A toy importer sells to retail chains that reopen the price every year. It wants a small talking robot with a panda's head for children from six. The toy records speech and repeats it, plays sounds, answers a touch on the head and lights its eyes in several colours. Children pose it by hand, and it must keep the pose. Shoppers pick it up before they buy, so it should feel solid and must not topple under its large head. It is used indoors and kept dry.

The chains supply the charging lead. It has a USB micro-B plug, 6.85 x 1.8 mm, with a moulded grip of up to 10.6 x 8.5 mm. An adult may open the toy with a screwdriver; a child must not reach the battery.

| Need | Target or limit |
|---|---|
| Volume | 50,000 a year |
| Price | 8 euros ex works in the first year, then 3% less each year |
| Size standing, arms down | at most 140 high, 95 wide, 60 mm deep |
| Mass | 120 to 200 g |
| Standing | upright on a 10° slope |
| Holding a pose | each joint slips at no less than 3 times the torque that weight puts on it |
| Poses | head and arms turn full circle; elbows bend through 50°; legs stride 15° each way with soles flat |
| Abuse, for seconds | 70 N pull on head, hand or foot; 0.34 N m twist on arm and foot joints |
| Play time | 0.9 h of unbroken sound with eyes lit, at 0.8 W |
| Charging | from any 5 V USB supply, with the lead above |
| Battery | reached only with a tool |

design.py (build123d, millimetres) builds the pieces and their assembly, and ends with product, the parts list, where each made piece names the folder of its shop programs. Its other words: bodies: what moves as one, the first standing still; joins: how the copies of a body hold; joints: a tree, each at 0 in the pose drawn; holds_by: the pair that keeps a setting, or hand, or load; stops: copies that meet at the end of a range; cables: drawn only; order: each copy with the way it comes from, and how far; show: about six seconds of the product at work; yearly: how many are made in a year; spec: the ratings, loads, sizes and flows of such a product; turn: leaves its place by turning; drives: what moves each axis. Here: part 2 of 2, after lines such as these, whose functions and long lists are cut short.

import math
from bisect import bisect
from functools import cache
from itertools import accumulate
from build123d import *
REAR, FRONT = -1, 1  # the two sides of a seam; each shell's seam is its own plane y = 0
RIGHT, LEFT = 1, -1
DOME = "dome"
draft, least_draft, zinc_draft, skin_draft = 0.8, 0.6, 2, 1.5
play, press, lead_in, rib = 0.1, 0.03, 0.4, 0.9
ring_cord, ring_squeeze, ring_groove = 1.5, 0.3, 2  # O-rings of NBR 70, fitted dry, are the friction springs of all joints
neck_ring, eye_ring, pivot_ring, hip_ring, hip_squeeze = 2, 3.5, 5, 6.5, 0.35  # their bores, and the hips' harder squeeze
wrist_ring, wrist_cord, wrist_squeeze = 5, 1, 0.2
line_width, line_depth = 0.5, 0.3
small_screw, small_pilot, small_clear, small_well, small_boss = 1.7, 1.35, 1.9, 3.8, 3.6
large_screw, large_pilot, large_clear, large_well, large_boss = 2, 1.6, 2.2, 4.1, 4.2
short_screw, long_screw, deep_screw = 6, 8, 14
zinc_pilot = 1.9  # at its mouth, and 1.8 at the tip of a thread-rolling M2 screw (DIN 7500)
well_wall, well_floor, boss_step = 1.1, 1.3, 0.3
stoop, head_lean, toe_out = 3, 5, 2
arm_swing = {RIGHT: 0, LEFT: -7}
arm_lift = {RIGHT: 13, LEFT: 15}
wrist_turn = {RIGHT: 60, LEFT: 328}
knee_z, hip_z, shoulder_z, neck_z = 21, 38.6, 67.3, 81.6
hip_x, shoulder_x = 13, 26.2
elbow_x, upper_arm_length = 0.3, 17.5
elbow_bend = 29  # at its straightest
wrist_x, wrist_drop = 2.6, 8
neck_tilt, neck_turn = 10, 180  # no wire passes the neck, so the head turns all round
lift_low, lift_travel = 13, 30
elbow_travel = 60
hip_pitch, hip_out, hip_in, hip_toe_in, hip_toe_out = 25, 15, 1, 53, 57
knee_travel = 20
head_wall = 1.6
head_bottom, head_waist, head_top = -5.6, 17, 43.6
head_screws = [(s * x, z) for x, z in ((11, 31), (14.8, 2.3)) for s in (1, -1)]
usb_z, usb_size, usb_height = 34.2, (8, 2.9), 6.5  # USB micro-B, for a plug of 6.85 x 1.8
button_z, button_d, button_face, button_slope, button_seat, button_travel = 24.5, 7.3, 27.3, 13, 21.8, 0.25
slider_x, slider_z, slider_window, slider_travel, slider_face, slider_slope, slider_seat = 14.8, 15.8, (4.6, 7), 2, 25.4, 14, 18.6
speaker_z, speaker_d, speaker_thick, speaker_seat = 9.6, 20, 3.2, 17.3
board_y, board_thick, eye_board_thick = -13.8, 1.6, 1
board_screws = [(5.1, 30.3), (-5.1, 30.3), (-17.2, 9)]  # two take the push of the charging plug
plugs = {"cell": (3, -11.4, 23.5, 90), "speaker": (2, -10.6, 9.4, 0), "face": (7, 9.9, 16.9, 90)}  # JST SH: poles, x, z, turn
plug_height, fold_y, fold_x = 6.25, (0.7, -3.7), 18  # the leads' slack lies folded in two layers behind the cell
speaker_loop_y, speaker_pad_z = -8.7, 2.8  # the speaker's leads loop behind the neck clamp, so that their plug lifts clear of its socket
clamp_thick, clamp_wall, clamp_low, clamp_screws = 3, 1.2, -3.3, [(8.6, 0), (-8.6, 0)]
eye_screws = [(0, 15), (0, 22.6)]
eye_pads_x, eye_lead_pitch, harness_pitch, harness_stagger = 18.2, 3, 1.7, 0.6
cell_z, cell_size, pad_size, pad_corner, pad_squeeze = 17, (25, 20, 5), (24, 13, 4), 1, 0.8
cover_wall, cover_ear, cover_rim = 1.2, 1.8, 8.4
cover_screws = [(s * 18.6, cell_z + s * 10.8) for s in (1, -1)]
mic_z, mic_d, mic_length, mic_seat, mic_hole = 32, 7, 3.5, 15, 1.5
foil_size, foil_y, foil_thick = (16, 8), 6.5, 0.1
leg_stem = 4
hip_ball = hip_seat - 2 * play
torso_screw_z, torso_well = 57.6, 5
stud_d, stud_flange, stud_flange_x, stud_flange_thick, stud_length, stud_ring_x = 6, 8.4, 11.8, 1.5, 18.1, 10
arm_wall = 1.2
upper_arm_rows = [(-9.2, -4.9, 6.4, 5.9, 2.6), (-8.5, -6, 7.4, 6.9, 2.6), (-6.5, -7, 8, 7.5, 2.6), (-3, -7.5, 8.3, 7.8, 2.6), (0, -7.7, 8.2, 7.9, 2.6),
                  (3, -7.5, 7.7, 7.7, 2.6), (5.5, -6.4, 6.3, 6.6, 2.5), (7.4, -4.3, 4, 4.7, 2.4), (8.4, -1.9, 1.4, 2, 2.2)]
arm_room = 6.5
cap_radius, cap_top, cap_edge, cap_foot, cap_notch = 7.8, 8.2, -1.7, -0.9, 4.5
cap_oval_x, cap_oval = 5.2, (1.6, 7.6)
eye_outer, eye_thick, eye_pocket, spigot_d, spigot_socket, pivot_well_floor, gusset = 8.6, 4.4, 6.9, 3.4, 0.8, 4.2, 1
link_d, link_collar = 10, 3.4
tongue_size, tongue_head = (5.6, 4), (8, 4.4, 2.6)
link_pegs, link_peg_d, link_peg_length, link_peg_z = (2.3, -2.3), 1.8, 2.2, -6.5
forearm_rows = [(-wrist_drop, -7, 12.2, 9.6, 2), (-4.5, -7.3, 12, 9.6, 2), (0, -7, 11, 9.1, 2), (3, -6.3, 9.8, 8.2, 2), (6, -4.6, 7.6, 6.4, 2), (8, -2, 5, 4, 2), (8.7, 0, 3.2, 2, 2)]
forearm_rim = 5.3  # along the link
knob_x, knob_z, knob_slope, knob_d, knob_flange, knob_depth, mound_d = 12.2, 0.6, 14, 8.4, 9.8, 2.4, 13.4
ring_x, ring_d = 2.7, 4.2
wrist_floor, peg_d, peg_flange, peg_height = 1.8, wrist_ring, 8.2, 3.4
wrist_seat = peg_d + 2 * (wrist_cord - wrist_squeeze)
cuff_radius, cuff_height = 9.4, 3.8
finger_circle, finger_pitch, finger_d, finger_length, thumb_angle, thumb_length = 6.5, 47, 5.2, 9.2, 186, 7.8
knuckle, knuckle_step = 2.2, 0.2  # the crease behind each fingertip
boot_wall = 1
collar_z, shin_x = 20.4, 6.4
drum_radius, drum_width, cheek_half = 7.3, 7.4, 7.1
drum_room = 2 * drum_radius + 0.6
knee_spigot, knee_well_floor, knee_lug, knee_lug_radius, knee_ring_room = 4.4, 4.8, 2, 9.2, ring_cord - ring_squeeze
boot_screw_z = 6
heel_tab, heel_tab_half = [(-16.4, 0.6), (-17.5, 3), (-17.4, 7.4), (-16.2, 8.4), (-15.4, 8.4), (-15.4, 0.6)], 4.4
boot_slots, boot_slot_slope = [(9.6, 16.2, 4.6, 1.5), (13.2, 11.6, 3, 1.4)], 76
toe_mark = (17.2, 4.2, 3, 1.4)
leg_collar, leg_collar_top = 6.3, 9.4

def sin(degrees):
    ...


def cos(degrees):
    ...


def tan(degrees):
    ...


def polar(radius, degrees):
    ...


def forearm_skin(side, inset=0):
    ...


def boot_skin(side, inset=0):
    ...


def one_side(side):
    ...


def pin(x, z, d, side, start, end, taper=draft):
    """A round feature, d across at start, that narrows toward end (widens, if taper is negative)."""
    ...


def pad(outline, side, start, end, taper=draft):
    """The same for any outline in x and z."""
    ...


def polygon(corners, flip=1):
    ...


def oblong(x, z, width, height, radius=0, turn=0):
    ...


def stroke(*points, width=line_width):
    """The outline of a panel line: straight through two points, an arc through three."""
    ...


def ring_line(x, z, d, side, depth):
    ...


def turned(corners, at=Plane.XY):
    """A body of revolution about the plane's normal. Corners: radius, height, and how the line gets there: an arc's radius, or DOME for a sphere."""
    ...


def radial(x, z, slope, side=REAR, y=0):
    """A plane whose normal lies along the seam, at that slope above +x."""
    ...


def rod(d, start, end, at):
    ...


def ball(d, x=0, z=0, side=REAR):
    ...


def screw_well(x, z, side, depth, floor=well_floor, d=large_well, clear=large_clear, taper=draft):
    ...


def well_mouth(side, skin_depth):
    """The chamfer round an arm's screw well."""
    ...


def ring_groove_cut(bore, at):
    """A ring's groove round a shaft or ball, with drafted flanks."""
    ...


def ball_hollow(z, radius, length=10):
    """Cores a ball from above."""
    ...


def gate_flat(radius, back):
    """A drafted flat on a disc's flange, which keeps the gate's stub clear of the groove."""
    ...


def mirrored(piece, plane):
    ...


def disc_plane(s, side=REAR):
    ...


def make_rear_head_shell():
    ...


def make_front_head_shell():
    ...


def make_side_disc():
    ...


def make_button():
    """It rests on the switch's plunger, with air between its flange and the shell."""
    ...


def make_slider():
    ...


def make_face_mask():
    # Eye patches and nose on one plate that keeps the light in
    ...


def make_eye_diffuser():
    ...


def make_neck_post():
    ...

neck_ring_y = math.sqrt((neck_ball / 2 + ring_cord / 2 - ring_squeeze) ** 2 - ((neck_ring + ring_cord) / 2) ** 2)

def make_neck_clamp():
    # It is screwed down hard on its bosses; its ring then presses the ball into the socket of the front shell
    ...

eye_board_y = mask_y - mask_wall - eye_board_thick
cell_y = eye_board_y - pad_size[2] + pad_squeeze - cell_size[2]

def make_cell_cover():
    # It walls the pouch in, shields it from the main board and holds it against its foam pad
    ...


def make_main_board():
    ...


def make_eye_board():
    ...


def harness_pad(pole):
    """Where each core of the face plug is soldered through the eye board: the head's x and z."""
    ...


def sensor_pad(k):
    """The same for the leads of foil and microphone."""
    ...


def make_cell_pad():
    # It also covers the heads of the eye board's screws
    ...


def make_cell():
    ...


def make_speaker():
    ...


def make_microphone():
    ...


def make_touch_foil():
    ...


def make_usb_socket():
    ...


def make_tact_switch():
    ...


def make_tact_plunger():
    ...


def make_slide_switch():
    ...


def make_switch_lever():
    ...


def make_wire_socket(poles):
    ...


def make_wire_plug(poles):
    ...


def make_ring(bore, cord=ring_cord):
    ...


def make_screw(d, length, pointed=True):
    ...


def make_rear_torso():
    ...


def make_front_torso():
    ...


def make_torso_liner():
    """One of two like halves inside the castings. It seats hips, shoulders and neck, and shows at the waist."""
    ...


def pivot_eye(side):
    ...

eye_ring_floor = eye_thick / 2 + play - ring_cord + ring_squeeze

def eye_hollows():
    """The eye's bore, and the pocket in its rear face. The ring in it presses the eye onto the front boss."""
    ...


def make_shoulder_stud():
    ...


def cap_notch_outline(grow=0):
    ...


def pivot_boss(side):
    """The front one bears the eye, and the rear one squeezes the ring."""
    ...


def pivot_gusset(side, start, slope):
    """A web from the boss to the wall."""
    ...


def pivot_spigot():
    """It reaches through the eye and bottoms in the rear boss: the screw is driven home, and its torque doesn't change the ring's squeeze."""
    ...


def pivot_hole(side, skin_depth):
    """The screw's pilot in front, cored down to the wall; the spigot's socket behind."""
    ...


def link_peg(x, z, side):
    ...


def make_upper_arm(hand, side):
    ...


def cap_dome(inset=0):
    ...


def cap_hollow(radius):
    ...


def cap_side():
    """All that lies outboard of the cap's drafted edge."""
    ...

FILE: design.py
def cap_skirt():
    """It is cemented inside the arm's band."""
    inner = arm_room - play
    skirt = turned([(inner - 1.2, cap_foot - 2.6), (inner - 0.3, cap_foot - 2.6), (inner - 0.05, cap_foot + 0.15), (inner + 0.6, cap_foot + 0.15), (inner + 0.3, 2.4), (inner - 1.3, 4.8)], radial(0, 0, 90))
    return skirt & Solid.make_box(8, 7, 10, Plane((0, -3.5, -4)))


@cache
def make_shoulder_cap():
    outer, inner = (Solid.make_loft([Pos(cap_oval_x, 0, z) * Wire.make_ellipse(*(size / 2 + grow + s * (z - 6) * tan(skin_draft) for size in cap_oval)) for z in (2, cap_top + 1)], ruled=True)
                    for grow, s in ((line_width, 1), (0, -1)))  # the oval line on its crown
    with BuildPart() as cap:
        add(cap_dome())
        add([outer - inner - cap_dome(line_depth), cap_hollow(arm_room + play)], mode=Mode.SUBTRACT)
        add(cap_side(), mode=Mode.INTERSECT)
        add(pad(cap_notch_outline(), REAR, -9, 9, 0), mode=Mode.SUBTRACT)
        add(cap_skirt())
    return cap.part


@cache
def make_elbow_link():
    top = upper_arm_length + upper_arm_rows[0][0] - play / 2
    head_z = upper_arm_length + link_peg_z
    with BuildPart() as link:
        add(turned([(0, top - link_collar - 0.2), (link_d / 2, top - link_collar), (link_d / 2, top - 0.2), (0, top)], radial(0, 0, 90)))
        for side in (REAR, FRONT):
            add([pivot_eye(side), pad(oblong(0, 3.8, eye_outer - 2, 3.4), side, 0, eye_thick / 2 - 0.6),
                 pad(oblong(0, top + 0.5, tongue_size[0], 3), side, 0, tongue_size[1] / 2), pad(oblong(0, head_z, tongue_head[0], tongue_head[2]), side, 0, tongue_head[1] / 2)])
            add([link_peg(x, head_z, side) for x in link_pegs])  # pressed into both halves of the upper arm
        chamfer(link.edges().filter_by(GeomType.CIRCLE).filter_by(lambda e: abs(e.arc_center.Y) > tongue_head[1] / 2 + 1), 0.3)
        add(eye_hollows(), mode=Mode.SUBTRACT)
    return link.part


def knob_plane(side=REAR):
    return radial(knob_x, knob_z, knob_slope, side)


def forearm_mouth(side, inset=0):
    return pad(oblong(*polar(forearm_rim - inset + 5, 90 + elbow_bend), 30, 10, turn=elbow_bend), side, 0, 11, -draft)


def forearm_windows(side):
    return [*screw_well(0, 0, side, 11, pivot_well_floor, small_well, small_clear), well_mouth(side, forearm_rows[2][3] - 0.2)] if side == REAR else []


def forearm_seats(side):
    """The notch whose ends stop the elbow, the wrist's seat, and the groove that traps the disc."""
    straight, bent, near = 90 + elbow_bend, 90 + elbow_bend + elbow_travel, forearm_rim - arm_wall - 0.2
    fan = polygon([(0, 0), polar(16, straight), polar(16, bent)])
    groove = [(0, -knob_depth - 1 - play), (knob_flange / 2 + play, -knob_depth - 1 - play), (knob_flange / 2 + play, play - knob_depth), (knob_d / 2 + play, play - knob_depth), (knob_d / 2 + play, 1), (0, 1)]
    return [*(rod(link_d + play / 2, near, 13, radial(0, 0, slope, side)) for slope in (straight, bent)), pad(fan, side, -0.5, link_d / 2 + 0.2) - pin(0, 0, 2 * near, side, -1, 7, 0),
            pin(0, 0, eye_outer + 0.6, side, 0, eye_thick / 2 + (play if side == REAR else 0)), turned(groove, knob_plane(side)),
            rod(wrist_seat, -1, wrist_floor + 1, radial(wrist_x, -wrist_drop, 90, side)), pad(oblong(wrist_x, wrist_floor / 2 - wrist_drop, wrist_seat + 2.5 * wrist_squeeze, wrist_floor + 2), side, 0, 1.2, 25)]


@cache
def make_forearm(hand, side):
    if hand == LEFT:
        return mirrored(make_forearm(RIGHT, side), Plane.YZ)
    mound = [(0, -5), (mound_d / 2, -5), (mound_d / 2, -3), (knob_d / 2 + 0.6, -0.6, -2.9), (0, -0.4)]
    with BuildPart() as room:
        add(forearm_skin(side, arm_wall))
        add([pivot_boss(side), pivot_gusset(side, 4.5, -90), pivot_gusset(side, 2.8, 20)], mode=Mode.SUBTRACT)
        add(pad(oblong(wrist_x, -wrist_drop, peg_flange + 2, 2 * wrist_floor), side, 0, 11, -draft), mode=Mode.SUBTRACT)
        add(forearm_mouth(side, arm_wall), mode=Mode.SUBTRACT)
        add(pad(oblong(knob_x - 2, knob_z - 0.5, 5.4, 1.1, turn=knob_slope), side, 0, 11, -draft), mode=Mode.SUBTRACT)
    with BuildPart() as half:
        add(forearm_skin(side))
        add(forearm_mouth(side), mode=Mode.SUBTRACT)
        add(ring_line(ring_x, 0, ring_d, side, 11) - forearm_skin(side, line_depth), mode=Mode.SUBTRACT)
        add(turned(mound, knob_plane(side)) & one_side(side))
        add(room.part, mode=Mode.SUBTRACT)
        for cutter in (*forearm_windows(side), *forearm_seats(side)):
            add(cutter, mode=Mode.SUBTRACT)
        if side == FRONT:
            add(pivot_spigot())
        add(pivot_hole(side, forearm_rows[2][3] - 0.2), mode=Mode.SUBTRACT)
    return half.part


@cache
def make_forearm_disc():
    outer, back = knob_d / 2, -knob_depth - 1
    with BuildPart() as disc:
        add(turned([(0, -1.4), (outer - 1.15, -1.4), (outer - 1.1, back), (knob_flange / 2, back), (knob_flange / 2 - 0.02, -knob_depth), (outer, -knob_depth), (outer - 0.05, -0.4), (outer - 0.45, 0, -0.4), (0, 0)]))
        with BuildSketch():
            Rectangle(0.9, knob_d + 1)
        extrude(amount=-0.4, taper=10, mode=Mode.SUBTRACT)
        add(gate_flat(knob_flange / 2, back), mode=Mode.SUBTRACT)
    return disc.part


def hand_pockets():
    """They core the cuff out over fingers and thumb."""
    bowl = turned([(0, -2.2), (cuff_radius - 3.2, -2.2), (cuff_radius - 1.5, 0.5), (0, 0.5)], Plane.XY.rotated((0, 0, 90)))
    return [bowl & Solid.make_wedge(20, 3, 9, 0, -0.2, 20, 9, Plane((s * (peg_flange / 2 + 1.2), -s * 10, -2.4), x_dir=(0, s, 0), z_dir=(s, 0, 0))) for s in (1, -1)]


@cache
def make_hand(hand):
    """The fingers stand toward +x, the thumb across from them."""
    if hand == LEFT:
        return mirrored(make_hand(RIGHT), Plane.XZ)
    digits = [(k * finger_pitch, finger_length) for k in (-1, 0, 1)] + [(thumb_angle, thumb_length)]
    with BuildPart() as paw:
        add(turned([(0, -cuff_height), (cuff_radius - 3.6, -cuff_height), (cuff_radius, -0.2, -3.7), (0, 0)]))
        for angle, length in digits:
            tip, curl = finger_d / 2 - 0.5, 6
            way = Rot(0, 0, angle) * Plane((finger_circle - 0.4, 0, tip - length), x_dir=(0, 1, 0), z_dir=(-sin(curl), 0, -cos(curl))).location
            root, flare, end = length - tip - 1, tan(curl + 1), tip - knuckle_step
            add(turned([(0, -root), (tip + root * flare, -root), (tip + knuckle * flare, -knuckle), (end + knuckle * flare, knuckle_step - knuckle),
                        polar(end, curl + 1), (0, end, -end)], Plane(way)))
        add(hand_pockets(), mode=Mode.SUBTRACT)
        neck = wrist_floor + 2.5 * play  # the ring is pushed over the cone and lies between flange and cuff
        add(turned([(0, -1), (peg_d / 2, -1), (peg_d / 2, neck - play / 2), (peg_flange / 2, neck), (peg_flange / 2 - play, neck + 0.5), (peg_d / 2 - play, peg_height), (0, peg_height)]))
    return paw.part


# Legs

@cache
def make_leg_link():
    half, rim, seat, hub = drum_width / 2 - play, drum_radius - 1.1, drum_width / 2 - knee_ring_room, pivot_ring / 2 + ring_cord + play
    face = [(knee_spigot / 2 + play, seat), (hub, seat), (hub + 0.05, half), (hub + 0.85, half), (hub + 0.9, 0.9), (rim - 0.1, 0.9), (rim, half), (drum_radius - 0.35, half), (drum_radius - 0.05, half - 0.3)]
    hip = hip_z - knee_z
    with BuildPart() as link:
        add(turned([*((r, -y) for r, y in face), (drum_radius, 0), *reversed(face)], Plane((0, 0, 0), x_dir=(0.6, 0, -0.8), z_dir=(0, 1, 0))))
        add(turned([(0, rim + 0.2), (leg_collar / 2, rim + 0.2), (leg_collar / 2, drum_radius + 0.3), (leg_collar / 2 - 0.3, drum_radius + 1), (leg_stem / 2, leg_collar_top), (leg_stem / 2, hip), (0, hip)], radial(0, 0, 90)))
        add(ball(hip_ball, 0, hip))
        add([ring_groove_cut(hip_ring, radial(0, hip, 90)), ball_hollow(hip, hip_ball / 2)], mode=Mode.SUBTRACT)
        for side in (REAR, FRONT):
            add(pad(oblong(0, -(knee_lug_radius + drum_radius) / 2, knee_lug, knee_lug_radius - drum_radius + 1.6), side, 0, 2))  # the pivot's stop
    return link.part


def boot_cuff(side):
    """What is taken off the boot's body to leave the collar and the shin guard."""
    with BuildSketch() as outline:
        with BuildLine():
            low, high = (2.6, collar_z), (shin_x, knee_z + 6.6)
            Polyline(high, (shin_x, 33), (-16, 33), (-16, collar_z), low)
            ThreePointArc(low, (shin_x - 0.4, knee_z + 2.4), high)
        make_face()
    return pad(outline.sketch, side, 0, 10, -zinc_draft)


def boot_vents(side, grow=0):
    return [pad(oblong(x, z, length + grow, width + grow, width, boot_slot_slope), side, 3, 10, -zinc_draft) for x, z, length, width in boot_slots]


def boot_wells():
    """The inner half's wells: for the pivot's screw, and for the low one."""
    return screw_well(0, knee_z, FRONT, 10, knee_well_floor, taper=zinc_draft), screw_well(0, boot_screw_z, FRONT, 10, taper=1.5)


@cache
def make_boot(hand, side):
    """The right boot's inner half, which takes the screws, lies toward +y."""
    if hand == LEFT:
        return mirrored(make_boot(RIGHT, side), Plane.XZ)
    half, stop = drum_width / 2, knee_travel + math.degrees(math.asin((knee_lug / 2 + 1) / knee_lug_radius))
    cheek = turned([(0, half - 0.5), (drum_radius + 0.1, half - 0.5), (drum_radius, half + 0.6), (drum_radius - 2.2, cheek_half - 0.6, -2.9), (0, cheek_half, DOME)], Plane((0, 0, knee_z), x_dir=(0, 0, -1), z_dir=(0, side, 0)))
    with BuildPart() as room:
        add(boot_skin(side, boot_wall))
        add(pad(oblong(0, collar_z - boot_wall + 10, 50, 20), side, 0, 10, -zinc_draft), mode=Mode.SUBTRACT)
        add(pin(0, knee_z, 2 * drum_radius + 0.9, side, half, 10, -zinc_draft), mode=Mode.SUBTRACT)
        add(pin(0, boot_screw_z, large_well + 2 * well_wall if side == FRONT else large_boss, side, 0, 10, -1.5), mode=Mode.SUBTRACT)
        add([pin(s * knee_lug_radius * sin(stop), knee_z - knee_lug_radius * cos(stop), 2, side, 0, 10, -zinc_draft) for s in (1, -1)], mode=Mode.SUBTRACT)
    with BuildPart() as casting:
        add(boot_skin(side))
        for line in (pad(stroke((0, 1), (0, boot_screw_z - ring_d / 2)), side, 5, 10, -zinc_draft), ring_line(0, boot_screw_z, ring_d, side, 10), pad(stroke((0, boot_screw_z + ring_d / 2), (0, collar_z + 1)), side, 5, 10, -zinc_draft)):
            add(line - boot_skin(side, line_depth), mode=Mode.SUBTRACT)
        add(pad(oblong(*toe_mark, toe_mark[3], boot_slot_slope), side, 2, 10, -zinc_draft) - boot_skin(side, line_depth / 2), mode=Mode.SUBTRACT)
        add(boot_cuff(side), mode=Mode.SUBTRACT)
        add([cheek, pad(polygon(heel_tab), side, 0, heel_tab_half, 4)])
        add(room.part, mode=Mode.SUBTRACT)
        wells = [cutter for well in boot_wells() for cutter in well] if side == FRONT else []
        for cutter in (*boot_vents(side), *wells, pin(0, knee_z, drum_room, side, 0, half, zinc_draft)):
            add(cutter, mode=Mode.SUBTRACT)
        if side == REAR:  # spigots with the screws' pilots
            add([pin(0, knee_z, knee_spigot, side, half, -half, 1.5), pin(0, boot_screw_z, large_boss - play, FRONT, 0, boss_step, zinc_draft)])
            add([pin(0, knee_z, zinc_pilot, side, -half, short_screw - knee_well_floor + 0.6, least_draft), pin(0, boot_screw_z, zinc_pilot, side, -boss_step, short_screw - well_floor + 0.6, least_draft)], mode=Mode.SUBTRACT)
        else:
            add(pin(0, boot_screw_z, large_boss + 2 * play, side, 0, boss_step, zinc_draft), mode=Mode.SUBTRACT)
    return casting.part


# Where each link stands

torso_at = Pos(0, 0, hip_z) * Rot(stoop, 0, 0) * Pos(0, 0, -hip_z)
neck_at = torso_at * Pos(0, 0, neck_z)
head_at = neck_at * Rot(0, head_lean, 0)
shoulder_at = {s: torso_at * Pos(s * shoulder_x, 0, shoulder_z) * Rot(arm_swing[s], 0, 0) for s in (RIGHT, LEFT)}
upper_arm_at = {s: shoulder_at[s] * Rot(0, -s * arm_lift[s], 0) for s in (RIGHT, LEFT)}
link_at = {s: upper_arm_at[s] * Pos(s * elbow_x, 0, -upper_arm_length) for s in (RIGHT, LEFT)}
forearm_at = {s: link_at[s] * Rot(0, s * elbow_bend, 0) for s in (RIGHT, LEFT)}
hand_at = {s: forearm_at[s] * Pos(s * wrist_x, 0, -wrist_drop) * Rot(0, 0, wrist_turn[s]) for s in (RIGHT, LEFT)}
boot_at = {s: Pos(s * hip_x, 0, 0) * Rot(0, 0, 90 - s * toe_out) for s in (RIGHT, LEFT)}
flip = {RIGHT: Location(), LEFT: Rot(0, 0, 180)}


def facing_front(x, y, z):
    return Plane((x, y, z), x_dir=(-1, 0, 0), z_dir=(0, 1, 0)).location


def facing_rear(x, y, z):
    return Plane((x, y, z), x_dir=(1, 0, 0), z_dir=(0, -1, 0)).location


knee_ring_y = drum_width / 2 - knee_ring_room / 2
eye_ring_y = -eye_ring_floor - (ring_cord - ring_squeeze) / 2
socket_at = {name: head_at * facing_front(x, board_y + board_thick, z) * Rot(0, 0, turn) for name, (_, x, z, turn) in plugs.items()}

if __name__ == "__main__":
    both = (RIGHT, LEFT)
    small, long, deep = make_screw(small_screw, short_screw), make_screw(small_screw, long_screw), make_screw(large_screw, deep_screw)
    rolling = make_screw(large_screw, short_screw, pointed=False)
    assembly = Compound(children=[
        torso_at * make_front_torso(),  # Front torso-1
        torso_at * make_rear_torso(),  # Rear torso-1
        *[torso_at * flip[s] * make_torso_liner() for s in both],  # Torso liner
        neck_at * make_neck_post(),  # Neck post-1
        torso_at * facing_rear(0, -well_floor, torso_screw_z) * rolling,  # Torso screw-1
        head_at * make_front_head_shell(),  # Front head shell-1
        head_at * make_rear_head_shell(),  # Rear head shell-1
        *[head_at * facing_rear(x, -well_floor, z) * deep for x, z in head_screws],  # Head screw
        *[head_at * disc_plane(s).location * make_side_disc() for s in both],  # Side disc
        head_at * make_neck_clamp(),  # Neck clamp-1
        head_at * facing_rear(0, -neck_ring_y, 0) * make_ring(neck_ring),  # Neck ring-1
        *[head_at * facing_rear(x, -clamp_thick, z) * deep for x, z in clamp_screws],  # Clamp screw
        head_at * make_face_mask(),  # Face mask-1
        head_at * make_eye_diffuser(),  # Eye diffuser-1
        head_at * facing_front(0, eye_board_y, 0) * make_eye_board(),  # Eye board-1
        *[head_at * facing_rear(x, eye_board_y, z) * long for x, z in eye_screws],  # Eye board screw
        head_at * facing_front(0, eye_board_y - pad_size[2], 0) * make_cell_pad(),  # Cell pad-1
        head_at * facing_front(0, cell_y, cell_z) * make_cell(),  # Cell-1
        head_at * make_cell_cover(),  # Cell cover-1
        *[head_at * facing_rear(x, cover_rim - cover_ear, z) * small for x, z in cover_screws],  # Cover screw
        head_at * facing_front(0, mic_seat, mic_z) * make_microphone(),  # Microphone-1
        head_at * make_touch_foil(),  # Touch foil-1
        head_at * facing_front(0, -speaker_seat, speaker_z) * make_speaker(),  # Speaker-1
        head_at * facing_front(0, board_y, 0) * make_main_board(),  # Main board-1
        *[head_at * facing_front(x, board_y + board_thick, z) * small for x, z in board_screws],  # Main board screw
        socket_at["cell"] * make_wire_socket(plugs["cell"][0]),  # Cell socket-1
        socket_at["cell"] * make_wire_plug(plugs["cell"][0]),  # Cell plug-1
        socket_at["speaker"] * make_wire_socket(plugs["speaker"][0]),  # Speaker socket-1
        socket_at["speaker"] * make_wire_plug(plugs["speaker"][0]),  # Speaker plug-1
        socket_at["face"] * make_wire_socket(plugs["face"][0]),  # Face socket-1
        socket_at["face"] * make_wire_plug(plugs["face"][0]),  # Face plug-1
        head_at * facing_rear(0, board_y, usb_z) * make_usb_socket(),  # USB socket-1
        head_at * facing_rear(0, board_y, button_z) * make_tact_switch(),  # Tact switch-1
        head_at * facing_rear(0, board_y, button_z) * make_tact_plunger(),  # Tact plunger-1
        head_at * Pos(0, 0, button_z) * make_button(),  # Button-1
        head_at * facing_rear(slider_x, board_y, slider_z) * make_slide_switch(),  # Slide switch-1
        head_at * facing_rear(slider_x, board_y, slider_z + slider_travel / 2) * make_switch_lever(),  # Switch lever-1
        head_at * Pos(slider_x, 0, slider_z + slider_travel / 2) * make_slider(),  # Slider-1
        *[shoulder_at[s] * Rot(0, 90 - s * 90, 0) * make_shoulder_stud() for s in both],  # Shoulder stud
        *[torso_at * radial(s * stud_ring_x, shoulder_z, 0).location * make_ring(pivot_ring) for s in both],  # Shoulder ring
        *[shoulder_at[s] * facing_rear(0, eye_ring_y, 0) * make_ring(eye_ring) for s in both],  # Lift ring
        upper_arm_at[RIGHT] * make_upper_arm(RIGHT, FRONT),  # Right upper arm front-1
        upper_arm_at[RIGHT] * make_upper_arm(RIGHT, REAR),  # Right upper arm rear-1
        upper_arm_at[LEFT] * make_upper_arm(LEFT, FRONT),  # Left upper arm front-1
        upper_arm_at[LEFT] * make_upper_arm(LEFT, REAR),  # Left upper arm rear-1
        *[upper_arm_at[s] * flip[s] * make_shoulder_cap() for s in both],  # Shoulder cap
        *[upper_arm_at[s] * facing_rear(0, -pivot_well_floor, 0) * long for s in both],  # Shoulder screw
        *[link_at[s] * make_elbow_link() for s in both],  # Elbow link
        *[link_at[s] * facing_rear(0, eye_ring_y, 0) * make_ring(eye_ring) for s in both],  # Elbow ring
        forearm_at[RIGHT] * make_forearm(RIGHT, FRONT),  # Right forearm front-1
        forearm_at[RIGHT] * make_forearm(RIGHT, REAR),  # Right forearm rear-1
        forearm_at[LEFT] * make_forearm(LEFT, FRONT),  # Left forearm front-1
        forearm_at[LEFT] * make_forearm(LEFT, REAR),  # Left forearm rear-1
        *[forearm_at[s] * flip[s] * knob_plane().location * make_forearm_disc() for s in both],  # Forearm disc
        *[forearm_at[s] * facing_rear(0, -pivot_well_floor, 0) * long for s in both],  # Elbow screw
        hand_at[RIGHT] * make_hand(RIGHT),  # Right hand-1
        hand_at[LEFT] * make_hand(LEFT),  # Left hand-1
        *[hand_at[s] * Pos(0, 0, wrist_floor / 2) * make_ring(wrist_ring, wrist_cord) for s in both],  # Wrist ring
        *[boot_at[s] * Pos(0, 0, hip_z) * make_ring(hip_ring) for s in both],  # Hip ring
        *[boot_at[s] * flip[s] * facing_front(0, side * knee_ring_y, knee_z) * make_ring(pivot_ring) for s in both for side in (REAR, FRONT)],  # Pivot ring
        *[boot_at[s] * Pos(0, 0, knee_z) * make_leg_link() for s in both],  # Leg link
        boot_at[RIGHT] * make_boot(RIGHT, REAR),  # Right boot outer-1
        boot_at[RIGHT] * make_boot(RIGHT, FRONT),  # Right boot inner-1
        boot_at[LEFT] * make_boot(LEFT, REAR),  # Left boot outer-1
        boot_at[LEFT] * make_boot(LEFT, FRONT),  # Left boot inner-1
        *[boot_at[s] * flip[s] * facing_front(0, knee_well_floor, knee_z) * rolling for s in both],  # Pivot screw
        *[boot_at[s] * flip[s] * facing_front(0, well_floor, boot_screw_z) * rolling for s in both],  # Boot screw
    ])


def point(frame, x=0, y=0, z=0):
    return [round(v, 3) for v in (frame * Pos(x, y, z)).position]


def way(frame, x=0, y=0, z=0):
    return [round(v, 5) for v in ((frame * Pos(x, y, z)).position - frame.position).normalized()]


def put(frame, direction, travel, *copies):
    return {"put": list(copies), "from": way(frame, *direction), "travel": travel}


def lead(colour, *stations):
    """A 30 AWG core inside the head, through places with their directions."""
    return {"d": 0.6, "finish": colour + " plastic", "through": [["head", point(head_at, *place), way(head_at, *direction)] for place, direction in stations]}


def pole_at(name, pole):
    """Where a lead enters its plug, in the head's x, y and z."""
    poles, x, z, turn = plugs[name]
    across, up = polar(pole - (poles - 1) / 2, turn)
    return x - across, board_y + board_thick + plug_height, z + up


def folded(name, pole, start_x):
    """A lead's slack: across behind the cell from start_x, round a hairpin, and back to its plug."""
    (x, y, z), (near, far) = pole_at(name, pole), fold_y
    s, bend = math.copysign(1, start_x), (near - far) / 2
    across, back = (-s, 0, 0), (s, 0, 0)
    return [((start_x, near + bend, z), BACK), ((start_x - s * bend, near, z), across), ((-s * fold_x, near, z), across), ((-s * (fold_x + bend), near - bend, z), BACK),
            ((-s * fold_x, far, z), back), ((x - s * (far - y), far, z), back), ((x, y, z), BACK)]


def speaker_loop(k):
    """A speaker lead's slack: across behind the neck clamp, round over it, and back to its plug."""
    (x, y, z), near, far = pole_at("speaker", k), fold_y[1] + k, speaker_loop_y + k
    out, rise = near - far, z - speaker_pad_z
    return [((0, far, speaker_pad_z), TO_RIGHT), ((math.hypot(out, rise) / 2, far + out / 2, z - rise / 2), (0, out, rise)),
            ((0, near, z), TO_LEFT), ((x + near - y, near, z), TO_LEFT), ((x, y, z), BACK)]


def onto_eye_board(k, *stations):
    """The short lead of foil or microphone: over the left screw boss, and down to its hole."""
    x, z = sensor_pad(k)
    return [*stations, ((-11, 4.5 + 1.2 * k, 36), TO_LEFT), ((x - 1, 4.5 + 1.2 * k, 29), DOWN), ((x, 4.5 + 1.2 * k, z + 3.5), DOWN), ((x, eye_board_y, z), FORE)]


BACK, FORE, UP, DOWN, TO_RIGHT, TO_LEFT = (0, -1, 0), (0, 1, 0), (0, 0, 1), (0, 0, -1), (1, 0, 0), (-1, 0, 0)
neck_nod = math.sqrt(neck_tilt ** 2 - head_lean ** 2)
names = {RIGHT: ("right", "Right", 1), LEFT: ("left", "Left", 2)}
white, black, painted = "#f1f0ec plastic", "black plastic", "#eef1f4 paint"


def made(name, material, finish):
    return {name: {"folder": name.lower().replace(" ", "_"), "material": material, "finish": finish}}


def tapping(d, length):
    return {"bought": f"TAPPING {d}x{length}"}


def o_ring(bore, cord=ring_cord):
    return {"bought": f"ORING {bore}x{cord}"}


def limb_pieces(s):
    side = names[s][1]
    pieces = made(f"{side} hand", "PVC", black)
    for part in ("upper arm", "forearm"):  # the fronts carry the pivots' spigots, and most of a pull on the hand
        pieces |= made(f"{side} {part} front", "PA6-GF30", white) | made(f"{side} {part} rear", "ABS", white)
    return pieces | made(f"{side} boot outer", "zinc", painted) | made(f"{side} boot inner", "zinc", painted)


def limb_bodies(s):
    side, Side, k = names[s]
    return {f"{side} shoulder": [f"Shoulder stud-{k}", f"Shoulder ring-{k}", f"Lift ring-{k}"],
            f"{side} upper arm": [f"{Side} upper arm front-1", f"{Side} upper arm rear-1", f"Shoulder cap-{k}", f"Shoulder screw-{k}", f"Elbow link-{k}", f"Elbow ring-{k}"],
            f"{side} forearm": [f"{Side} forearm front-1", f"{Side} forearm rear-1", f"Forearm disc-{k}", f"Elbow screw-{k}"],
            f"{side} hand": [f"{Side} hand-1", f"Wrist ring-{k}"],
            f"{side} leg": [f"Leg link-{k}", f"Hip ring-{k}", f"Pivot ring-{2 * k - 1}", f"Pivot ring-{2 * k}"],
            f"{side} boot": [f"{Side} boot outer-1", f"{Side} boot inner-1", f"Pivot screw-{k}", f"Boot screw-{k}"]}


def lift_range(s):
    return [lift_low - arm_lift[s], lift_low + lift_travel - arm_lift[s]]


def limb_joints(s):
    side, Side, k = names[s]
    raised = {f"{side} lift": lift_range(s)[1]}  # the whole swing and bend need the arm lifted clear of head and torso
    return [
        {"name": f"{side} swing", "type": "hinge", "on": "torso", "moves": f"{side} shoulder", "at": point(shoulder_at[s]), "axis": way(torso_at, x=1),
         "after": raised, "holds_by": [f"Shoulder ring-{k}", "Torso liner-1"]},
        {"name": f"{side} lift", "type": "hinge", "on": f"{side} shoulder", "moves": f"{side} upper arm", "at": point(shoulder_at[s]), "axis": way(shoulder_at[s], y=-s),
         "range": lift_range(s), "holds_by": [f"Lift ring-{k}", f"{Side} upper arm rear-1"]},
        {"name": f"{side} elbow", "type": "hinge", "on": f"{side} upper arm", "moves": f"{side} forearm", "at": point(link_at[s]), "axis": way(link_at[s], y=s),
         "range": [0, elbow_travel], "after": raised, "holds_by": [f"Elbow ring-{k}", f"{Side} forearm rear-1"]},
        {"name": f"{side} wrist", "type": "hinge", "on": f"{side} forearm", "moves": f"{side} hand", "at": point(hand_at[s]), "axis": way(hand_at[s], z=1),
         "after": raised, "holds_by": [f"Wrist ring-{k}", f"{Side} forearm rear-1"]},
        {"name": f"{side} hip", "type": "ball", "on": "torso", "moves": f"{side} leg", "at": [s * hip_x, 0, hip_z], "axis": [0, 0, 1], "lifted": True,
         "range": {"lean": [-hip_pitch - stoop, hip_pitch - stoop], "tilt": sorted([s * hip_in, -s * hip_out]), "turn": sorted([s * hip_toe_in, -s * hip_toe_out])},
         "holds_by": [f"Hip ring-{k}", "Torso liner-1"]},  # the turn has no stop of its own, and ends on the other boot as that stands
        {"name": f"{side} boot pivot", "type": "hinge", "on": f"{side} leg", "moves": f"{side} boot", "at": point(boot_at[s], z=knee_z), "axis": way(boot_at[s], y=-1),
         "range": [-knee_travel, knee_travel], "lifted": True, "holds_by": [f"Pivot ring-{2 * k}", f"{Side} boot inner-1"]}]


def limb_joins(s):
    _, Side, k = names[s]
    return [*([f"Elbow link-{k}", f"{Side} upper arm {half}-1", "press"] for half in ("front", "rear")), [f"Shoulder cap-{k}", f"{Side} upper arm rear-1", "glue"]]


def limb_stops(s):
    side, Side, k = names[s]
    return [*({"joint": f"{side} lift", "at": end, "between": [f"{Side} upper arm rear-1", f"Shoulder stud-{k}"]} for end in lift_range(s)),
            *({"joint": f"{side} elbow", "at": end, "between": [f"{Side} forearm rear-1", f"Elbow link-{k}"]} for end in (0, elbow_travel)),
            *({"joint": f"{side} boot pivot", "at": end, "between": [f"{Side} boot outer-1", f"Leg link-{k}"]} for end in (-knee_travel, knee_travel))]


def limb_order(s):
    side, Side, k = names[s]
    arm, inner = shoulder_at[s], (0, s, 0)

    def ringed(group, piece, ring):
        """The ring is stretched over the end of its piece and drops into its groove."""
        return {"group": f"{side} {group}", "steps": [{"put": [piece]}, {"put": [ring], "in_place": "opened"}]}

    return [ringed("paw", f"{Side} hand-1", f"Wrist ring-{k}"), ringed("stud", f"Shoulder stud-{k}", f"Shoulder ring-{k}"), ringed("link", f"Leg link-{k}", f"Hip ring-{k}"),
            {"group": f"{side} arm", "steps": [
                {"put": [f"{Side} forearm front-1"]}, put(arm, BACK, 25, f"@{side} paw"), put(arm, BACK, 20, f"Forearm disc-{k}"), put(arm, BACK, 20, f"Elbow link-{k}"),
                put(arm, BACK, 10, f"Elbow ring-{k}"), put(arm, BACK, 25, f"{Side} forearm rear-1"), put(arm, BACK, 20, f"Elbow screw-{k}"), put(arm, FORE, 25, f"{Side} upper arm front-1"),
                put(arm, BACK, 25, f"@{side} stud"), put(arm, BACK, 10, f"Lift ring-{k}"), put(arm, BACK, 25, f"{Side} upper arm rear-1"), put(arm, BACK, 20, f"Shoulder screw-{k}"),
                put(upper_arm_at[s], UP, 15, f"Shoulder cap-{k}")]},
            {"group": f"{side} leg", "steps": [
                {"put": [f"{Side} boot outer-1"]}, put(boot_at[s], inner, 15, f"Pivot ring-{2 * k - 1}"), put(boot_at[s], inner, 15, f"@{side} link"), put(boot_at[s], inner, 10, f"Pivot ring-{2 * k}"),
                put(boot_at[s], inner, 15, f"{Side} boot inner-1"), put(boot_at[s], inner, 20, f"Pivot screw-{k}", f"Boot screw-{k}")]}]


def both_sides(name, value, left=None):
    return {f"right {name}": value, f"left {name}": value if left is None else left}


board_screw_copies = [f"Main board screw-{k + 1}" for k in range(len(board_screws))]
head_copies = ["Front head shell-1", "Rear head shell-1", *(f"Head screw-{k}" for k in (1, 2, 3, 4)), "Neck clamp-1", "Neck ring-1", "Cell cover-1", "Face mask-1", "Eye diffuser-1", "Eye board-1",
               *(f"{name}-{k}" for name in ("Side disc", "Clamp screw", "Eye board screw", "Cover screw") for k in (1, 2)), *board_screw_copies,
               "Cell pad-1", "Cell-1", "Microphone-1", "Touch foil-1", "Speaker-1", "Main board-1", "USB socket-1", "Tact switch-1", "Slide switch-1",
               *(f"{name.title()} {part}-1" for name in plugs for part in ("socket", "plug"))]
tact, slide = "tactile switch 6 x 6 x 5, 12 V 50 mA", "slide switch SS12D00, SPDT, 50 V 0.5 A"
cell_end = (-cell_size[0] / 2, cell_y + cell_size[2] / 2)
rolling_screw = {"bought": "thread-rolling pan head screw M2x6 for die castings, thread to DIN 7500", "material": "bolt steel 23MnB4", "finish": "zinc steel", "grams": 0.25,
                 "threads": [{"male": True, "d": large_screw, "pitch": -0.4, "from": [0, 0, 0], "to": [0, 0, -short_screw]}]}

product = {
    "name": "Talking panda robot",
    "yearly": 50000,

    "pieces": {
        **made("Front torso", "zinc", painted), **made("Rear torso", "zinc", painted), **made("Torso liner", "acetal (POM)", black),
        **made("Front head shell", "ABS", white), **made("Rear head shell", "ABS", white), **made("Side disc", "ABS", black),
        **made("Face mask", "ABS", black), **made("Eye diffuser", "PC", "#dff0ff plastic"), **made("Button", "ABS", white), **made("Slider", "ABS", white),
        **made("Neck post", "acetal (POM)", black), **made("Neck clamp", "ABS", white), **made("Cell cover", "ABS", white), **made("Shoulder stud", "PA6-GF30", white),
        **made("Elbow link", "acetal (POM)", black), **made("Leg link", "PA6-GF30", black), **made("Shoulder cap", "ABS", black), **made("Forearm disc", "ABS", black),
        **made("Main board", "FR4", "green plastic"), **made("Eye board", "FR4", "green plastic"), **made("Cell pad", "foam", "dark grey foam"),
        **limb_pieces(RIGHT), **limb_pieces(LEFT),
        **{f"{name} screw": rolling_screw for name in ("Torso", "Pivot", "Boot")},
        **{f"{name} screw": tapping(large_screw, deep_screw) for name in ("Head", "Clamp")},
        **{f"{name} screw": tapping(small_screw, short_screw) for name in ("Main board", "Cover")},
        **{f"{name} screw": tapping(small_screw, long_screw) for name in ("Eye board", "Shoulder", "Elbow")},
        "Neck ring": o_ring(neck_ring), "Shoulder ring": o_ring(pivot_ring), "Lift ring": o_ring(eye_ring), "Elbow ring": o_ring(eye_ring),
        "Wrist ring": o_ring(wrist_ring, wrist_cord), "Hip ring": o_ring(hip_ring), "Pivot ring": o_ring(pivot_ring),
        "Cell": {"bought": "lithium-polymer cell 502025, 3.7 V 200 mAh, with protection circuit and thermistor", "finish": "aluminium", "grams": 4.5},
        "Speaker": {"bought": "speaker 20 mm, 8 ohm 0.5 W", "finish": black, "grams": 2.2},
        "Microphone": {"bought": "electret microphone 6 mm in a rubber sleeve, 3 V 0.5 mA", "finish": "black rubber", "grams": 0.3},
        "Touch foil": {"bought": "self-adhesive copper foil 16 x 8", "finish": "copper", "material": "copper", "grams": 0.1},
        "USB socket": {"bought": "USB micro-B socket, vertical, 5 V 1 A", "finish": "blackened steel", "grams": 0.4},
        "Tact switch": {"bought": tact, "finish": black, "grams": 0.25}, "Tact plunger": {"bought": tact, "finish": black, "grams": 0.03},
        "Slide switch": {"bought": slide, "finish": "zinc steel", "grams": 0.3}, "Switch lever": {"bought": slide, "finish": black, "grams": 0.02},
        **{f"{name.title()} {part}": {"bought": f"JST SH {part}, {poles} poles, keyed, 1 A", "finish": white, "grams": 0.02 * poles}
           for name, (poles, *_) in plugs.items() for part in ("socket", "plug")}},
    "bodies": {"torso": ["Front torso-1", "Rear torso-1", "Torso liner-1", "Torso liner-2", "Neck post-1", "Torso screw-1"], "head": head_copies,
               "button": ["Button-1", "Tact plunger-1"], "slider": ["Slider-1", "Switch lever-1"], **limb_bodies(RIGHT), **limb_bodies(LEFT)},
    "joins": [["Speaker-1", "Rear head shell-1", "glue"], ["Microphone-1", "Front head shell-1", "glue"],
              ["Touch foil-1", "Front head shell-1", "glue"], ["Cell pad-1", "Eye board-1", "glue"], ["Cell-1", "Cell pad-1", "glue"],  # foil and pad are self-adhesive
              *([f"{name}-1", "Main board-1", "solder"] for name in ("USB socket", "Tact switch", "Slide switch", "Cell socket", "Speaker socket", "Face socket")),
              *([f"{name.title()} plug-1", f"{name.title()} socket-1", "press"] for name in plugs),  # the plugs hold by their friction lock and pull out by hand
              ["Slider-1", "Switch lever-1", "press"], *limb_joins(RIGHT), *limb_joins(LEFT)],
    # Every screw is driven home, and only the rings set the friction. Slip torques in mN m, at a friction of 0.5 on rubber and 0.2 on plastics, against the most that weight asks:
    # neck 29 to 34 against 3, swing 24 against 1.3, lift and elbow 25 against 1.3, wrist 15 against 0.1, hip 42 against 9, boot pivot 63 against 14.
    "joints": [
        # Nod and lean share one cone of 10 degrees round the post, so both ends are not reached at once
        {"name": "neck", "type": "ball", "on": "torso", "moves": "head", "at": point(neck_at), "axis": way(head_at, z=1),
         "range": {"tilt": [-neck_nod, neck_nod], "lean": [head_lean - neck_tilt, head_lean + neck_tilt], "turn": [-neck_turn, neck_turn]}, "holds_by": ["Neck post-1", "Neck ring-1"]},
        # The button is loose on its switch by 0.3, and moves with it
        {"name": "button", "type": "slide", "on": "head", "moves": "button", "at": point(head_at, 0, -button_face, button_z), "axis": way(head_at, y=1), "range": [0, button_travel],
         "holds_by": ["Tact plunger-1", "Tact switch-1"]},
        {"name": "slider", "type": "slide", "on": "head", "moves": "slider", "at": point(head_at, slider_x, -slider_face, slider_z), "axis": way(head_at, z=-1), "range": [0, slider_travel],
         "holds_by": ["Switch lever-1", "Slide switch-1"]},
        *limb_joints(RIGHT), *limb_joints(LEFT)],
    "drives": [],  # every axis is posed by hand and held by friction
    "stops": [{"joint": "button", "at": button_travel, "between": ["Tact plunger-1", "Tact switch-1"]},
              *({"joint": "slider", "at": end, "between": ["Switch lever-1", "Slide switch-1"]} for end in (0, slider_travel)), *limb_stops(RIGHT), *limb_stops(LEFT)],
    # Rails. VBUS: 5 V 0.15 A from the USB socket to the charger. VBAT: 3.7 V from the cell by the cell plug (plus, minus, thermistor), 0.22 A at full sound and 0.34 A at its peaks.
    # VSW: VBAT behind the slide switch, which when up cuts all loads and leaves the charger on; it feeds amplifier and regulator. 3V3: 60 mA for controller, memory, eyes and microphone stage.
    # Speaker: bridge amplifier U4, 0.3 W, by the speaker plug. Eyes (3V3, red, green, blue), microphone (signal, ground) and touch foil: by the face plug and the eye board. Button: on the main board.
    # The leads to the cell plug and the face plug are 80 long: the back of the head lies open over the crown while they are plugged, and their slack folds behind the cell as it shuts.
    # A dab of glue relieves each soldered end; it is not drawn
    "cables": [
        *(lead(colour, ((*cell_end, pole_at("cell", k)[2]), TO_LEFT), *folded("cell", k, cell_end[0] - 3.5)) for k, colour in enumerate(("red", "black", "yellow"))),
        *(lead(colour, ((-5 - k, -speaker_seat + 1.95, speaker_pad_z + k), FORE), *speaker_loop(k)) for k, colour in enumerate(("red", "black"))),
        *(lead(colour, ((harness_pad(k)[0], eye_board_y, harness_pad(k)[1]), BACK), *folded("face", k, eye_pads_x))
          for k, colour in enumerate(("white", "black", "yellow", "orange", "red", "green", "blue"))),
        lead("yellow", *onto_eye_board(0, ((-2, foil_y - 2, head_top - head_wall - 0.7), DOWN))),
        *(lead(colour, *onto_eye_board(k, ((3 - 2 * k, mic_seat - mic_length, mic_z), BACK))) for k, colour in ((1, "black"), (2, "white")))],
    "order": [
        *limb_order(RIGHT), *limb_order(LEFT),
        {"group": "face", "steps": [
            {"put": ["Front head shell-1"]}, {"put": ["Touch foil-1"], "path": [[2 * v for v in way(head_at, *DOWN)], [20 * v for v in way(head_at, *BACK)]]},
            put(head_at, BACK, 25, "Microphone-1"), put(head_at, BACK, 30, "Face mask-1"), put(head_at, BACK, 30, "Eye diffuser-1"), put(head_at, BACK, 20, "Eye board-1"),
            put(head_at, BACK, 25, "Eye board screw-1", "Eye board screw-2"), put(head_at, BACK, 20, "Cell pad-1"), put(head_at, BACK, 20, "Cell-1"),
            put(head_at, BACK, 20, "Cell cover-1"), put(head_at, BACK, 20, "Cover screw-1", "Cover screw-2")]},
        {"put": ["Front torso-1"]}, put(torso_at, BACK, 25, "Torso liner-2"), put(torso_at, BACK, 15, "Neck post-1"),
        *(put(torso_at, BACK, 45, f"@{side} {limb}") for limb in ("leg", "arm") for side in ("right", "left")),
        put(torso_at, BACK, 35, "Torso liner-1"), put(torso_at, BACK, 35, "Rear torso-1"), put(torso_at, BACK, 30, "Torso screw-1"),
        {"group": "clamp", "steps": [{"put": ["Neck clamp-1"]}, put(head_at, FORE, 8, "Neck ring-1")]},
        put(head_at, FORE, 35, "@face"), put(head_at, BACK, 25, "@clamp"), put(head_at, BACK, 25, "Clamp screw-1", "Clamp screw-2"),
        put(head_at, BACK, 30, "Side disc-1", "Side disc-2"),
        {"group": "board", "steps": [
            {"put": ["Main board-1"]}, put(head_at, FORE, 10, "Cell socket-1", "Speaker socket-1", "Face socket-1"), put(head_at, BACK, 10, "USB socket-1"),
            put(head_at, BACK, 10, "Tact switch-1", "Tact plunger-1"), put(head_at, BACK, 10, "Slide switch-1", "Switch lever-1"), put(head_at, BACK, 10, "Slider-1")]},
        {"group": "back of head", "steps": [
            {"put": ["Rear head shell-1"]}, put(head_at, FORE, 35, "Button-1"), put(head_at, FORE, 25, "Speaker-1"), put(head_at, FORE, 30, "@board"),
            put(head_at, FORE, 25, *board_screw_copies), put(head_at, FORE, 15, "Speaker plug-1", "Face plug-1", "Cell plug-1")]},
        put(head_at, BACK, 35, "@back of head"), put(head_at, BACK, 35, *(f"Head screw-{k}" for k in (1, 2, 3, 4)))],
    "show": [
        {"move": {"slider": slider_travel, "button": button_travel}, "seconds": 0.4}, {"light": True, "seconds": 0.3},
        {"move": {"button": 0, "neck.turn": 35, **both_sides("lift", lift_range(LEFT)[1])}, "seconds": 1},
        {"move": {"neck.turn": -35, **both_sides("swing", 100, -40), **both_sides("elbow", 45), **both_sides("wrist", 120), "left hip.lean": -20, "left boot pivot": -20}, "seconds": 1.5},
        {"move": {"neck.turn": 0, "neck.tilt": 7, "neck.lean": head_lean, **both_sides("swing", -40, 100), **both_sides("elbow", 10), "left hip.lean": 0, "left boot pivot": 0, "right hip.lean": -20, "right boot pivot": -20}, "seconds": 1.5},
        {"move": {"neck.tilt": 0, "neck.lean": 0, **both_sides("swing", 0), **both_sides("elbow", 0), **both_sides("wrist", 0), "right hip.lean": 0, "right boot pivot": 0}, "seconds": 1},
        {"move": both_sides("lift", 0), "seconds": 0.6}],
    "spec": {"size": [85, 50, 125], "grams": 145, "volts": 3.7, "watts": 0.8, "run_hours": 0.9,
             "loads": [{"on": "Front head shell-1", "newtons": 70, "way": way(torso_at, z=1), "at": point(neck_at, z=20)},
                       {"on": "Right hand-1", "newtons": 70, "way": way(hand_at[RIGHT], z=-1), "at": point(hand_at[RIGHT], z=-cuff_height)},
                       {"on": "Right boot outer-1", "newtons": 70, "way": DOWN, "at": point(boot_at[RIGHT], z=boot_screw_z)},
                       *({"joint": f"right {name}", "newton_metres": 0.34} for name in ("lift", "elbow", "boot pivot"))]},
}
